We sell rust-brown garden metalwork through a gallery shop, and customers keep asking for something that makes a sound. We need a free-standing garden bell: one bell hung in an open frame on a stand, for a terrace or flower bed.

1. It stands on a 300 mm paving slab, so the base is at most 280 mm across. The whole is no taller than 1.4 m and no wider than 650 mm.
2. The mouth of the bell is 700 to 950 mm above the ground, within easy reach of a standing adult.
3. A hand push of 20 N or less on the bell's side makes it ring. No separate mallet.
4. The tone is low, between 250 and 500 Hz, and rings on after the stroke.
5. The bell can swing 25 degrees in every direction without touching the frame. On level ground the unfixed stand stays upright while it does.
6. Unfixed, with the bell still, it stands on a 10 degree slope.
7. It can also be screwed down. Our installers' template has five places on a 100 mm circle, and we need at least four. They use M8 x 70 socket head screws, which must reach 10 mm or more into the ground anchors.
8. The hanging parts take 300 N straight down without bending for good.
9. One person sets it out, so we want 25 kg or less.
10. It stays outdoors all year. Rain must not collect inside it, and the rust-brown colour must not rub off on hands.
11. We expect to sell 24 a year, at a works cost of 600 euros or less.

The maker is a small metal fabrication shop. Tooling for casting or pressing cannot be paid back at this number, and its drill press needs clear space above the face it drills.

**Design reasoning**

**What tips it, and what rings it**

Two needs pull against each other: a bell big enough to sound low, and a narrow stand that stays up while it swings. I start with a hanging weight of 5.4 kg, or 53 N, on a hook about 1.15 m above the ground. At the end of a 25 degree swing, a weight on a string pulls sideways with 53 × sin 25° × cos 25° = 20 N. That is 23 Nm at the ground. A real bell has its mass spread out and pulls a little less, so this is the safe figure.

Against it stands the weight times the foot's radius. I take a 280 mm foot, the widest allowed, which leaves 10 mm to each edge of the slab. At 24.1 kg it rights with 24.1 × 9.81 × 0.14 = 33.1 Nm, or 31.8 Nm while the swinging bell pulls down less. A 254 mm foot would need 26.6 kg to right as much, 1.6 kg over the limit.

**A closed ring over the post**

A crook with the bell beside its post is the simplest frame. But the mouth reaches 229 mm sideways at 25 degrees, so the post's axis must stand some 267 mm from the hook. The bell would then take 53 × 0.267 = 14 Nm of the righting moment while hanging still. A closed ring keeps the weight over the foot.

The ring is 558 mm outside. A 500 mm ring with the same bell and hook would stop the swing at about 17 degrees; this one allows about 30. Its section is 19.05 by 44.45 mm flat-oval tube with a 1.9 mm wall, 2.7 kg in all. Solid bar would put over 10 kg near the top. With 300 N at the top, the bending moment is 300 × 269 / π = 26 Nm. On a section modulus of about 1,150 mm³ that gives 22 MPa against the steel's 235 MPa, so the tube is ample as a ring. Its wall at the hook's nut is a separate question, taken up under the brief's point 8.

The post is 76.2 mm tube, 559 mm long, which puts the mouth at 794 mm. It can't carry the ring directly, because it would stand out 16 mm in front of and behind the ring and leave the tube open. So a 50.8 mm neck goes between. Its saddle is milled 6 mm deep to the ring's shape, and the ring covers its bore. A 140 mm disc joins neck to post. A second disc, 137 mm across and set above it with a 34 mm gap, is ornament, as are the six holes in each and the two small plates inside the ring.

**The bell**

A cast bell needs a pattern, which 24 a year can't repay. I take 177.8 mm stock tube for the skirt, 190 mm long, and weld a spun dome on it. Spinning needs only a simple former. The bell is 286 mm high.

The skirt's wall sets the pitch. A free steel hoop of 86.9 mm mean radius and 4 mm wall rings at 0.427 × 5,170 × 0.004 / (√12 × 0.0869²) = 338 Hz. The closed top will raise that somewhat. A 2 mm wall gives about 165 Hz and a 6 mm wall about 520 Hz, both outside the range. The girth weld goes through the whole wall and is dressed smooth.

The clapper is a 62 mm ball, 22 mm thick, on a 6.35 mm rod that hangs from a staple under the crown. It hangs 54 mm clear of the wall. As the bell tilts, the clapper stays plumb until the wall reaches it at 13.6 degrees, about 35 mm above the mouth. Then it falls clear and leaves the wall free to ring. The rod ends 2 mm above the mouth, and a 3.2 mm hole in its tail takes a pull cord if the owner wants one.

**Bar on bar at the top**

A bearing or a chain would add parts that rust. Instead a link of 12.7 mm bar, welded upright on the crown, hangs in a hook of 7.94 mm rod. The bars cross and touch at one point, so the bell rocks every way and gravity brings it back. The hook is open at the back, and a wild swing could throw the bell off there. So an M5 x 30 bolt, screwed through the hook's tip with a removable thread lock, closes it over the link. If the bell's 53 N pushes up on its middle, 16.5 mm from the thread, it sees about 137 MPa, and class 8.8 yields at 640 MPa. With the bolt out, the bell comes off when lifted about 24 mm and moved backward, which also lets one person carry the stand without it.

At 300 N the side of the hook's eye bends with 300 × 17.5 = 5.3 Nm. On 49 mm³ that is 107 MPa, before some increase for the curve. A sideways tug is harder on it: 100 N, 46.7 mm below the nut, gives about 176 MPa at the thread's root if the weld there doesn't help. S235 would leave little over that, so the hook is S355. Everything else made here is S235.

The drill press can't work inside the ring, so there is no hole for the hook. An M8 nut is welded under the ring's top, and the hook is screwed 6.3 mm into it and welded.

**Foot, fixing and water**

The base is a solid slice of 177.8 mm bar, 6.3 kg, on a 9.53 mm plate flange. Its top is 40 mm above the ground; 25 mm more would add 4.8 kg and take the whole to 28.9 kg. A hollow one with 5 mm walls would weigh about 1.5 kg and bring the whole to 19.3 kg. That rights with 26.5 Nm, or 25.2 Nm during the swing, which leaves only 2 Nm over it.

Four of the five places on the 100 mm circle carry a welded spacer, 14 mm across and 16 mm high. On these the M8 x 70 screws seat 56 mm above the ground and reach 14 mm into the anchors. Straight on the base they would reach 30 mm, and could bottom in the anchors before they clamp. Recesses would hold rain round their heads; on the spacers it runs off, and a key passes the post. The front place holds a short bought M8 bolt.

The ring and the tubes drain downward. A 6 mm hole beside the ring's lowest point opens into the neck, the neck into the post, and the post through a 20 mm hole in the base. An 11 by 3 mm gutter under the flange leads the water out at front and back. The anchor holes drain the same way until screw heads close them.

The colour is real rust, fixed with a clear primer and 90 µm of clear lacquer. Zinc would last longer but hide the rust.

**Welding order**

1. Preheat the thick base and weld it to the flange; add the bolt, then the post, then the four spacers, welded on their outer sides.
2. Weld the neck's saddle over the ring's butt seam while there is room for the torch. Slide on the upper disc and weld it from below, then the lower one.
3. Weld in the side plates. Weld nut and hook together on the bench, square them to the ring and weld the nut in.
4. Set this head on the post and weld under the lower disc.
5. Hang the rod in the staple, weld on the ball, and weld the staple inside the dome. Weld on the link, then the skirt.
6. Rust, prime and lacquer both halves, then hang the bell and screw the bolt through the hook's tip.

**Against the brief**

1. Size: met. Base 280 mm, height 1,218 mm, width 558 mm.
2. Mouth height: met, 794 mm.
3. Push: met by calculation. Tilting the bell to the stroke takes about 2.4 Nm, which is about 9 N at mid-skirt and 15 N at the girth weld. Loudness is to be tested. After a few strokes it sounds only now and then unless rocked again.
4. Tone: to be tested, as is how long it rings on; the estimate of the pitch is in range.
5. Swing: met. About 30 degrees sideways, with no frame in the way to front and back; 23 Nm tips against 31.8 Nm.
6. Slope: met, about 17 degrees, with the centre of mass some 465 mm up when the bell's weight is counted at its hook.
7. Fixing: met, four places and 14 mm of reach.
8. 300 N: the hook holds, at about 135 MPa with its curve and the direct pull counted, against 355 MPa. The ring isn't shown to hold where the nut pulls on its 1.9 mm wall. That local bending must be worked out before release, and a pad plate added between nut and ring if the wall would yield.
9. Weight: within the limit as drawn, but not yet sure. The stand is about 18.7 kg and the bell 5.4 kg, 24.1 kg in all. The first one must be weighed, as thick tube walls and weld metal could use up the 0.9 kg left. If it is too heavy, the base's slice must be cut thinner, which saves about 0.19 kg per millimetre.
10. Weather: partly met. The hollows drain, rain runs off round the heads of the anchor screws, and a removable sealant fills the screws' sockets. Rub-off is to be tested. The lacquer needs renewing, and will wear first where link and hook touch and on the sharp edges of the anchor spacers. Those edges must be rounded, which the model doesn't show yet.
11. Cost: not costed; the works cost must be added up against the 600 euros before release. Stock tube, bar and plate, a single spun piece and no dies serve it.

The main weakness is a steady push. At the top, 33.1 / 1.218 = 27 N tips an unfixed stand, and a child or a strong wind can push that hard. Nothing stops a wild swing to front or back either, though the bolt keeps the bell on its hook. Four screws, ground anchors and the sealant therefore come with every bell, and the stand is screwed down before the bell is hung. The pull that the anchors must hold is still to be worked out, and the anchors chosen for it.

The model that follows doesn't have the four screws, the anchors or the sealant. The anchors hold up its release, as do the ring's wall at the nut and the works cost.

design.py (build123d, millimetres) builds the pieces and their assembly, and ends with product, the parts list, where each made piece names the folder of its shop programs. Its other words: bodies: what moves as one, the first standing still; joins: how the copies of a body hold; joints: a tree, each at 0 in the pose drawn; order: each copy with the way it comes from, and how far; show: about six seconds of the product at work; slack: loose by nature, but captive; carries: the load of its use; yearly: how many are made in a year; spec: the ratings, loads, sizes and flows of such a product; turn: leaves its place by turning.

FILE: design.py
"""Garden bell: a steel bell that hangs in a ring, on a pipe post with a stepped base."""
from math import acos, asin, cos, degrees, radians, sin, sqrt, tan

from build123d import *


# Base, shaped like a brake rotor: a slice of 7 inch bar welded on a flange of plate; solid, as ballast against the swinging bell
flange_d, flange_t = 280, 9.53
hat_d, hat_h, hat_edge = 177.8, 40, 1
spigot_d, spigot_h, spigot_play = 124, 5, 0.8  # centres the hat in the flange and stays clear of the ground
drain_d, gutter_w, gutter_h = 20, 11.113, 3  # water runs from the post through the hat, and out under the flange
jig_span, jig_hole = 150, 9  # two holes under the hat hold the flange while its gutter is milled
collar_d, collar_h, collar_land = 83, 3, 1  # a lip that centres the post and melts into its foot weld
stud_circle, stud_d, stud_count = 100, 14, 5
anchor_hole, spacer_h = 9, 16  # the open four carry spacers, which seat ISO 4762 M8 x 70 screws into ground anchors
bolt_length, tap_drill, tap_depth, tap_hole = 12, 6.8, 15, 20

# M8 x 1.25, with the hexagon of ISO 4017 and ISO 4032
thread_d, thread_pitch = 8, 1.25
hex_af, head_h, nut_h = 13, 5.3, 6.8

# Post, discs and neck
post_d, post_length = 76.2, 559
post_wall, post_play = 4.76, 1.2  # play for the tube's 1 % on diameter
disc_t, lower_d, upper_d, disc_gap = 4.76, 140, 137, 34
disc_circle, disc_hole, disc_count = 115, 9, 6
neck_d, neck_length = 50.8, 72
neck_wall, saddle_depth = 4.76, 6
neck_foot, neck_play = 10, 0.4  # drawn tube; it runs through both discs, which are welded to it from below

# Ring and side lugs
ring_d, ring_t, ring_w, ring_r = 558, 19.05, 44.45, 9
ring_wall, vent_d, vent_angle = 1.9, 6, 2.5  # flat-oval tube with a drain into the neck, beside its seam
lug_length, lug_w, lug_t, lug_r = 50, 19, 3.04, 9

# Hook
hook_d, hook_r, hook_drop = 7.938, 17.5, 40  # drop: from the ring to the middle of the eye
hook_neck_r, hook_tip, hook_chamfer = 12, 10, 0.6  # open at the back
pin_d, pin_af, pin_head, pin_length, pin_z = 5, 8, 3.5, 30, 4  # an ISO 4017 M5 bolt through the tip closes the eye over the link
hook_bevel = 6.5  # at 45 degrees on the inside of the tip: it leads the link down into the eye
hook_thread, hook_clear = 8, 0.5  # the thread ends in the nut, just clear of the ring's unbroken wall

# Crown link
link_d, link_length, link_w = 12.7, 83, 50
link_flat = 5  # taken off its lower bow, so that it stands on the crown
ridge_d, ridge_h, ridge_r = 16, 4, 0.6

# Bell, shaped like the top of a gas cylinder: a skirt of stock tube and a deep spun dome, whose girth weld is dressed smooth
bell_d, bell_h, skirt_h = 177.8, 286, 190
crown_d, crown_slope, shoulder_r, crown_r = 38, 33, 85, 14.5
bell_wall, dome_wall = 4, 3.42
crown_hole = 8  # centres the blank in spinning; the link covers it
mouth_edge = 0.6  # ground on both edges of the mouth

# Clapper: a ball on a rod that hangs from a staple under the crown
wire_d, staple_r, staple_leg = 6.35, 10, 14
eye_r, eye_wrap, rod_length = 10, 300, 253  # length: from the middle of the eye to the tip
ball_d, ball_h, ball_bore = 62, 22, 6.7
rod_proud, cord_hole, cord_z = 16, 3.2, 6  # the tail under the ball has a hole for a pull cord or wind sail

# Radii and angles that follow from the sizes
ring_mid_r, ring_in_r = (ring_d - ring_t) / 2, ring_d / 2 - ring_t
lug_angle = degrees(lug_length / ring_in_r)
link_r, link_leg = (link_w - link_d) / 2, link_length - link_w
socket_d = post_d + post_play
base_z = flange_t - spigot_h  # the underside of the hat's spigot
hook_top = hook_drop - hook_clear
saddle_z = neck_length - saddle_depth + ring_d / 2  # the ring's centre, over the neck's foot

# Heights over the floor
lower_z = hat_h + post_length
upper_z = lower_z + disc_t + disc_gap
neck_z = lower_z + disc_t - neck_foot
ring_z = neck_z + saddle_z
ceiling_z = ring_z + sqrt(ring_in_r**2 - (hex_af / 2) ** 2)  # where the nut meets the ring
hook_z = ceiling_z - hook_drop
swing_z = hook_z - hook_r
link_z = swing_z + hook_d / 2 + link_d - link_length / 2
crown_z = link_z - link_length / 2 + link_flat
mouth_z = crown_z - bell_h
staple_z = crown_z - dome_wall
clapper_z = staple_z - staple_leg - staple_r
eye_z = clapper_z + wire_d - eye_r
ball_z = eye_z - rod_length + rod_proud + ball_h / 2

ON_FLOOR = (Align.CENTER, Align.CENTER, Align.MIN)
HANGING = (Align.CENTER, Align.CENTER, Align.MAX)


def stud_places():
    """The stud holes, the front one first."""
    return PolarLocations(stud_circle / 2, stud_count, start_angle=-90, rotate=False).locations


def disc_places():
    return PolarLocations(disc_circle / 2, disc_count, start_angle=-90).locations


def crook(radius, neck_r):
    """An eye centred under its shank: the angle of the bend at its neck, and the height at which that bend starts."""
    angle = acos(neck_r / (radius + neck_r))
    return degrees(angle), (radius + neck_r) * sin(angle)


def make_base_flange():
    with BuildPart() as flange:
        Cylinder(flange_d / 2, flange_t, align=ON_FLOOR)
        Hole((spigot_d + spigot_play) / 2)
        with PolarLocations(jig_span / 2, 2):
            Hole(jig_hole / 2)
        Box(gutter_w, flange_d, gutter_h, align=ON_FLOOR, mode=Mode.SUBTRACT)
    return flange.part


def make_base():
    """The hat; its origin is on the floor."""
    front, *others = stud_places()
    with BuildPart() as base:
        with Locations((0, 0, flange_t)):
            Cylinder(hat_d / 2, hat_h - flange_t, align=ON_FLOOR)
            chamfer(base.edges().sort_by(Axis.Z)[-1], hat_edge)
            Cylinder(spigot_d / 2, spigot_h, align=HANGING)
        with Locations((0, 0, hat_h)):
            Cone(collar_d / 2, socket_d / 2 + collar_land, collar_h, align=ON_FLOOR)
            Cylinder(socket_d / 2, collar_h, align=ON_FLOOR, mode=Mode.SUBTRACT)
            Hole(drain_d / 2)
            with Locations(*others):
                Hole(anchor_hole / 2)
            with Locations(front):
                Hole(tap_drill / 2, tap_hole)
                Hole(thread_d / 2, tap_depth)  # tapped M8
    return base.part


def make_anchor_spacer():
    with BuildPart() as spacer:
        Cylinder(stud_d / 2, spacer_h, align=ON_FLOOR)
        Hole(anchor_hole / 2)
    return spacer.part


def make_post():
    with BuildPart() as post:
        Cylinder(post_d / 2, post_length, align=ON_FLOOR)
        Hole(post_d / 2 - post_wall)
    return post.part


def disc(diameter):
    places = disc_places()
    with BuildPart() as plate:
        Cylinder(diameter / 2, disc_t, align=ON_FLOOR)
        Hole((neck_d + neck_play) / 2)
        with Locations(*places):
            Hole(disc_hole / 2)
    return plate.part


def make_lower_disc():
    return disc(lower_d)


def make_upper_disc():
    return disc(upper_d)


def make_neck():
    with BuildPart() as neck:
        Cylinder(neck_d / 2, neck_length, align=ON_FLOOR)
        Hole(neck_d / 2 - neck_wall)
        with BuildSketch(Plane.XY.offset(saddle_z)), Locations((ring_mid_r, 0)):
            RectangleRounded(ring_t, ring_w, ring_r)
        revolve(axis=Axis((0, 0, saddle_z), (0, 1, 0)), mode=Mode.SUBTRACT)  # the ring's saddle
    return neck.part


def make_ring():
    """Butt-welded at the bottom and dressed smooth; the neck's saddle bridges the seam."""
    with BuildPart() as ring:
        with BuildSketch(), Locations((ring_mid_r, 0)):
            RectangleRounded(ring_t, ring_w, ring_r)
            RectangleRounded(ring_t - 2 * ring_wall, ring_w - 2 * ring_wall, ring_r - ring_wall, mode=Mode.SUBTRACT)
        revolve(axis=Axis.Y)
        with Locations(Rot(Y=vent_angle) * Pos(Z=-ring_d / 2)):
            Cylinder(vent_d / 2, ring_t, mode=Mode.SUBTRACT)
    return ring.part


def make_side_lug():
    """Rolled to the inside of the ring, whose centre is at z = ring_in_r."""
    with BuildPart() as lug:
        with BuildSketch(Plane.YZ), Locations((0, lug_t / 2)):
            Rectangle(lug_w, lug_t)
        revolve(axis=Axis((0, 0, ring_in_r), (0, -1, 0)), revolution_arc=lug_angle)
        fillet(lug.edges().filter_by(lambda e: abs(e.length - lug_t) < 0.01), lug_r)
    return lug.part


def make_hook():
    """Its origin is the middle of the eye."""
    angle, start = crook(hook_r, hook_neck_r)
    with BuildPart() as hook:
        with BuildLine(Plane.YZ):
            Line((0, hook_top), (0, start))
            CenterArc((-hook_neck_r, start), hook_neck_r, 0, -angle)
            CenterArc((0, 0), hook_r, 180 - angle, 180 + angle)
            Line((hook_r, 0), (hook_r, hook_tip))
        with BuildSketch(Plane.XY.offset(hook_top)):
            Circle(hook_d / 2)
        sweep()
        with Locations((0, 0, hook_top - hook_thread)):
            Cylinder(thread_d / 2, hook_thread, align=ON_FLOOR)  # M8
        chamfer([face.outer_wire().edge() for face in hook.faces().filter_by(Axis.Z).sort_by(Axis.Z)[::2]], hook_chamfer)
        with Locations((0, hook_r - hook_d / 2, hook_tip)):
            Box(2 * hook_d, 2 * hook_bevel, sqrt(2) * hook_bevel, rotation=(45, 0, 0), mode=Mode.SUBTRACT)
        with Locations((0, hook_r, pin_z)):
            Cylinder(pin_d / 2, 2 * hook_d, rotation=(90, 0, 0), mode=Mode.SUBTRACT)  # tapped M5
    return hook.part


def make_crown_link():
    """A chain link; its ends are upset and butt-welded in the left leg."""
    with BuildPart() as link:
        with BuildLine(Plane.XZ):
            for way in (1, -1):
                Line((way * link_r, -link_leg / 2), (way * link_r, link_leg / 2))
                CenterArc((0, way * link_leg / 2), link_r, 0, way * 180)
        with BuildSketch(), Locations((link_r, 0)):
            Circle(link_d / 2)
        sweep()
        with Locations((-link_r, 0, 0)):
            Cylinder(ridge_d / 2, ridge_h)
        fillet(link.edges().filter_by(GeomType.CIRCLE).filter_by(lambda e: abs(e.radius - ridge_d / 2) < 0.01), ridge_r)
        split(bisect_by=Plane.XY.offset(link_flat - link_length / 2))
    return link.part


def make_bell():
    """The skirt, which rings."""
    with BuildPart() as bell:
        Cylinder(bell_d / 2, skirt_h, align=ON_FLOOR)
        Hole(bell_d / 2 - bell_wall)
        chamfer(bell.edges().group_by(Axis.Z)[0], mouth_edge)
    return bell.part


def dome_line(inset):
    """The dome's profile from the axis to the skirt, as (r, z) over the mouth, so far inside its skin."""
    slope = radians(crown_slope)
    r, top = bell_d / 2 - inset, bell_h - inset
    flat = crown_d / 2 - inset * tan(slope / 2)
    with BuildLine() as line:
        FilletPolyline((0, top), (flat, top), (r, top - (r - flat) * tan(slope)), (r, skirt_h), radius=[crown_r - inset, shoulder_r - inset])
    return line.wire()


def make_bell_dome():
    skin, inside = dome_line(0), dome_line(dome_wall)
    with BuildPart() as dome:
        with BuildSketch(Plane.XZ):
            with BuildLine():
                add([skin, inside])
                Line((0, bell_h), (0, bell_h - dome_wall))
                Line((bell_d / 2, skirt_h), (bell_d / 2 - dome_wall, skirt_h))
            make_face()
        revolve(axis=Axis.Z)
        with Locations((0, 0, bell_h)):
            Hole(crown_hole / 2)
    return dome.part


def make_clapper_staple():
    with BuildPart() as staple:
        with BuildLine(Plane.YZ):
            Line((staple_r, 0), (staple_r, -staple_leg))
            CenterArc((0, -staple_leg), staple_r, 0, -180)
            Line((-staple_r, -staple_leg), (-staple_r, 0))
        with BuildSketch(), Locations((0, staple_r)):
            Circle(wire_d / 2)
        sweep()
    return staple.part


def make_clapper_rod():
    """Its origin is the middle of the eye, whose gap is too narrow for the staple."""
    angle, start = crook(eye_r, eye_r)
    with BuildPart() as rod:
        with BuildLine(Plane.XZ):
            Line((0, -rod_length), (0, -start))
            CenterArc((eye_r, -start), eye_r, 180, -angle)
            CenterArc((0, 0), eye_r, -angle, eye_wrap)
        with BuildSketch(Plane.XY.offset(-rod_length)):
            Circle(wire_d / 2)
        sweep()
        with Locations(Plane.YZ * Pos(Y=cord_z - rod_length)):
            Hole(cord_hole / 2)
    return rod.part


def make_clapper_ball():
    with BuildPart() as ball:
        Sphere(ball_d / 2)
        Box(2 * ball_d, 2 * ball_d, ball_h, mode=Mode.INTERSECT)
        Hole(ball_bore / 2)
    return ball.part


def hexagon(height, af=hex_af):
    """A hexagon with its corners chamfered, for M8 unless given another width."""
    corner = af / 2 / cos(radians(30))
    drop = (corner - af / 2) * tan(radians(30))
    with BuildPart() as body:
        with BuildSketch(Plane.XZ):
            Polygon((0, 0), (af / 2, 0), (corner, drop), (corner, height - drop), (af / 2, height), (0, height), align=None)
        revolve(axis=Axis.Z)
        with BuildSketch():
            RegularPolygon(af / 2, 6, major_radius=False)
        extrude(amount=height, mode=Mode.INTERSECT)
    return body.part


def make_hook_nut():
    body = hexagon(nut_h)
    with BuildPart() as nut:
        add(body)
        Hole(thread_d / 2)
    return nut.part


def make_base_bolt():
    head = hexagon(head_h)
    with BuildPart() as bolt:
        add(head)
        with Locations((0, 0, -bolt_length)):
            Cylinder(thread_d / 2, bolt_length, align=ON_FLOOR)
    return bolt.part


def make_hook_bolt():
    head = hexagon(pin_head, pin_af)
    with BuildPart() as pin:
        add(head)
        with Locations((0, 0, -pin_length)):
            Cylinder(pin_d / 2, pin_length, align=ON_FLOOR)
    return pin.part


if __name__ == "__main__":
    lug, spacer = make_side_lug(), make_anchor_spacer()
    _, *anchors = stud_places()
    assembly = Compound(children=[
        Location((0, 0, 0)) * make_base_flange(),  # Base flange-1
        Location((0, 0, 0)) * make_base(),  # Base-1
        Location((0, -stud_circle / 2, hat_h)) * make_base_bolt(),  # Base bolt-1
        Location((0, 0, hat_h)) * make_post(),  # Post-1
        *[Location((0, 0, hat_h)) * place * spacer for place in anchors],  # Anchor spacer
        Location((0, 0, lower_z)) * make_lower_disc(),  # Lower disc-1
        Location((0, 0, neck_z)) * make_neck(),  # Neck-1
        Location((0, 0, upper_z)) * make_upper_disc(),  # Upper disc-1
        Location((0, 0, ring_z)) * make_ring(),  # Ring-1
        *[Location((0, 0, ring_z), (0, side + lug_angle / 2, 0)) * Pos(Z=-ring_in_r) * lug for side in (90, -90)],  # Side lug
        Location((0, 0, ceiling_z - nut_h)) * make_hook_nut(),  # Hook nut-1
        Location((0, 0, hook_z)) * make_hook(),  # Hook-1
        Location((0, hook_r + hook_d / 2, hook_z + pin_z), (-90, 0, 0)) * make_hook_bolt(),  # Hook bolt-1
        Location((0, 0, link_z)) * make_crown_link(),  # Crown link-1
        Location((0, 0, mouth_z)) * make_bell(),  # Bell-1
        Location((0, 0, mouth_z)) * make_bell_dome(),  # Bell dome-1
        Location((0, 0, staple_z)) * make_clapper_staple(),  # Clapper staple-1
        Location((0, 0, eye_z)) * make_clapper_rod(),  # Clapper rod-1
        Location((0, 0, ball_z)) * make_clapper_ball(),  # Clapper ball-1
    ])

steel, hook_steel = "mild steel S235", "structural steel S355"
rust, red_rust, dark_rust = "#5c4030 paint", "#7d5140 paint", "#54443e paint"
strike = degrees(asin((bell_d / 2 - bell_wall - ball_d / 2) / (clapper_z - ball_z)))

product = {
    "name": "Garden bell in a ring stand",
    "yearly": 24,
    "pieces": {
        "Base flange": {"folder": "base_flange", "material": steel, "finish": red_rust},
        "Base": {"folder": "base", "material": steel, "finish": red_rust},
        "Base bolt": {"bought": f"ISO4017 M8x{bolt_length}", "finish": red_rust},  # only plugs the front stud hole
        "Post": {"folder": "post", "material": steel, "finish": rust},
        "Anchor spacer": {"folder": "anchor_spacer", "material": steel, "finish": red_rust},
        "Lower disc": {"folder": "lower_disc", "material": steel, "finish": rust},
        "Neck": {"folder": "neck", "material": steel, "finish": rust},
        "Upper disc": {"folder": "upper_disc", "material": steel, "finish": rust},
        "Ring": {"folder": "ring", "material": steel, "finish": rust},
        "Side lug": {"folder": "side_lug", "material": steel, "finish": rust},
        "Hook nut": {"bought": "ISO4032 M8", "finish": rust},  # unplated, to be welded
        "Hook": {"folder": "hook", "material": hook_steel, "finish": rust},
        "Hook bolt": {"bought": f"ISO4017 M5x{pin_length}", "finish": rust},  # comes out to take the bell off
        "Crown link": {"folder": "crown_link", "material": steel, "finish": dark_rust},
        "Bell": {"folder": "bell", "material": steel, "finish": dark_rust},
        "Bell dome": {"folder": "bell_dome", "material": steel, "finish": dark_rust},
        "Clapper staple": {"folder": "clapper_staple", "material": steel, "finish": dark_rust},
        "Clapper rod": {"folder": "clapper_rod", "material": steel, "finish": dark_rust},
        "Clapper ball": {"folder": "clapper_ball", "material": steel, "finish": dark_rust},
    },
    "bodies": {
        "stand": ["Base flange-1", "Base-1"],
        "bell": ["Bell-1", "Bell dome-1", "Crown link-1", "Clapper staple-1"],
        "clapper": ["Clapper rod-1", "Clapper ball-1"],
    },
    # MIG welds. Ring and link are also each closed by a butt weld of their own, which is no pair of copies
    "joins": [[a, b, "weld"] for a, b in (
        ("Base-1", "Base flange-1"),  # a small fillet all round the hat's foot
        ("Post-1", "Base-1"), ("Lower disc-1", "Post-1"), ("Neck-1", "Lower disc-1"), ("Upper disc-1", "Neck-1"),
        ("Anchor spacer-1", "Base-1"), ("Anchor spacer-2", "Base-1"), ("Anchor spacer-3", "Base-1"), ("Anchor spacer-4", "Base-1"),
        ("Ring-1", "Neck-1"), ("Side lug-1", "Ring-1"), ("Side lug-2", "Ring-1"), ("Hook nut-1", "Ring-1"),
        ("Hook-1", "Hook nut-1"),  # all round, over the thread's end: it locks the hook and takes its bending
        ("Bell dome-1", "Bell-1"),  # a butt weld through the whole wall, so that the bell rings as one
        ("Crown link-1", "Bell dome-1"), ("Clapper staple-1", "Bell dome-1"), ("Clapper ball-1", "Clapper rod-1"),
    )],
    # Sideways the bell meets the ring at 31 degrees, and the clapper the bell at 14. The bell lifts off its hook once the hook's bolt is out.
    "joints": [
        {"name": "swing", "type": "ball", "on": "stand", "moves": "bell", "at": [0, 0, swing_z], "axis": [0, 0, 1], "slack": True},
        {"name": "clapper", "type": "ball", "on": "bell", "moves": "clapper", "at": [0, 0, clapper_z], "axis": [0, 0, 1], "slack": True},
    ],
    "order": [
        {"put": ["Base flange-1"]},
        {"put": ["Base-1"], "from": [0, 0, 1], "travel": 20},
        {"put": ["Base bolt-1"], "from": [0, 0, 1], "travel": 20},
        {"put": ["Post-1"], "from": [0, 0, 1], "travel": 20},
        {"put": ["Anchor spacer-1", "Anchor spacer-2", "Anchor spacer-3", "Anchor spacer-4"], "from": [0, 0, 1], "travel": 20},
        {"group": "hanger", "steps": [  # the nut is set on the hook and welded; the pair is then squared to the ring
            {"put": ["Hook-1"]},
            {"put": ["Hook nut-1"], "from": [0, 0, 1], "travel": 20},
        ]},
        {"group": "head", "steps": [  # the saddle is welded in the open; then each disc is slid on, set by spacers and welded
            {"put": ["Ring-1"]},
            {"put": ["Neck-1"], "from": [0, 0, -1], "travel": 20},
            {"put": ["Upper disc-1"], "from": [0, 0, -1], "travel": 60},
            {"put": ["Lower disc-1"], "from": [0, 0, -1], "travel": 20},
            {"put": ["Side lug-1", "Side lug-2"], "from": [0, -1, 0], "travel": 100},
            {"put": ["@hanger"], "from": [0, 0, -1], "travel": 20},
        ]},
        {"put": ["@head"], "from": [0, 0, 1], "travel": 20},
        {"group": "bell", "steps": [
            {"put": ["Clapper staple-1"]},
            {"put": ["Clapper rod-1"], "turn": {"at": [0, 0, staple_z - staple_leg], "axis": [1, 0, 0], "angle": 90}, "from": [0, 0, 1], "travel": 30},
            {"put": ["Clapper ball-1"], "from": [0, 0, -1], "travel": 50},
            {"put": ["Bell dome-1"], "from": [0, 0, 1], "travel": 110},
            {"put": ["Crown link-1"], "from": [0, 0, 1], "travel": 20},
            {"put": ["Bell-1"], "from": [0, 0, -1], "travel": 210},
        ]},
        {"put": ["@bell"], "path": [[0, 9.5, 26], [0, 220, 0]]},
        {"put": ["Hook bolt-1"], "from": [0, 1, 0], "travel": 35},
    ],
    "show": [
        {"move": {"swing.tilt": 30, "clapper.tilt": -strike}, "seconds": 1},
        {"move": {"swing.tilt": -28, "clapper.tilt": strike}, "seconds": 1},
        {"move": {"swing.tilt": 22, "clapper.tilt": -strike}, "seconds": 1},
        {"move": {"swing.tilt": -17, "clapper.tilt": strike}, "seconds": 1},
        {"move": {"swing.tilt": 9, "clapper.tilt": -9}, "seconds": 1},
        {"move": {"swing.tilt": 0, "clapper.tilt": 0}, "seconds": 1},
    ],
    "carries": [{"on": ["Hook-1"], "newtons": 300}],  # the hook's proof load, about five times the bell
    "spec": {"size": [ring_d, flange_d, round(ring_z + ring_d / 2)], "grams": 24100, "mates": [["Base-1", f"PCD {stud_circle}"]]},
}
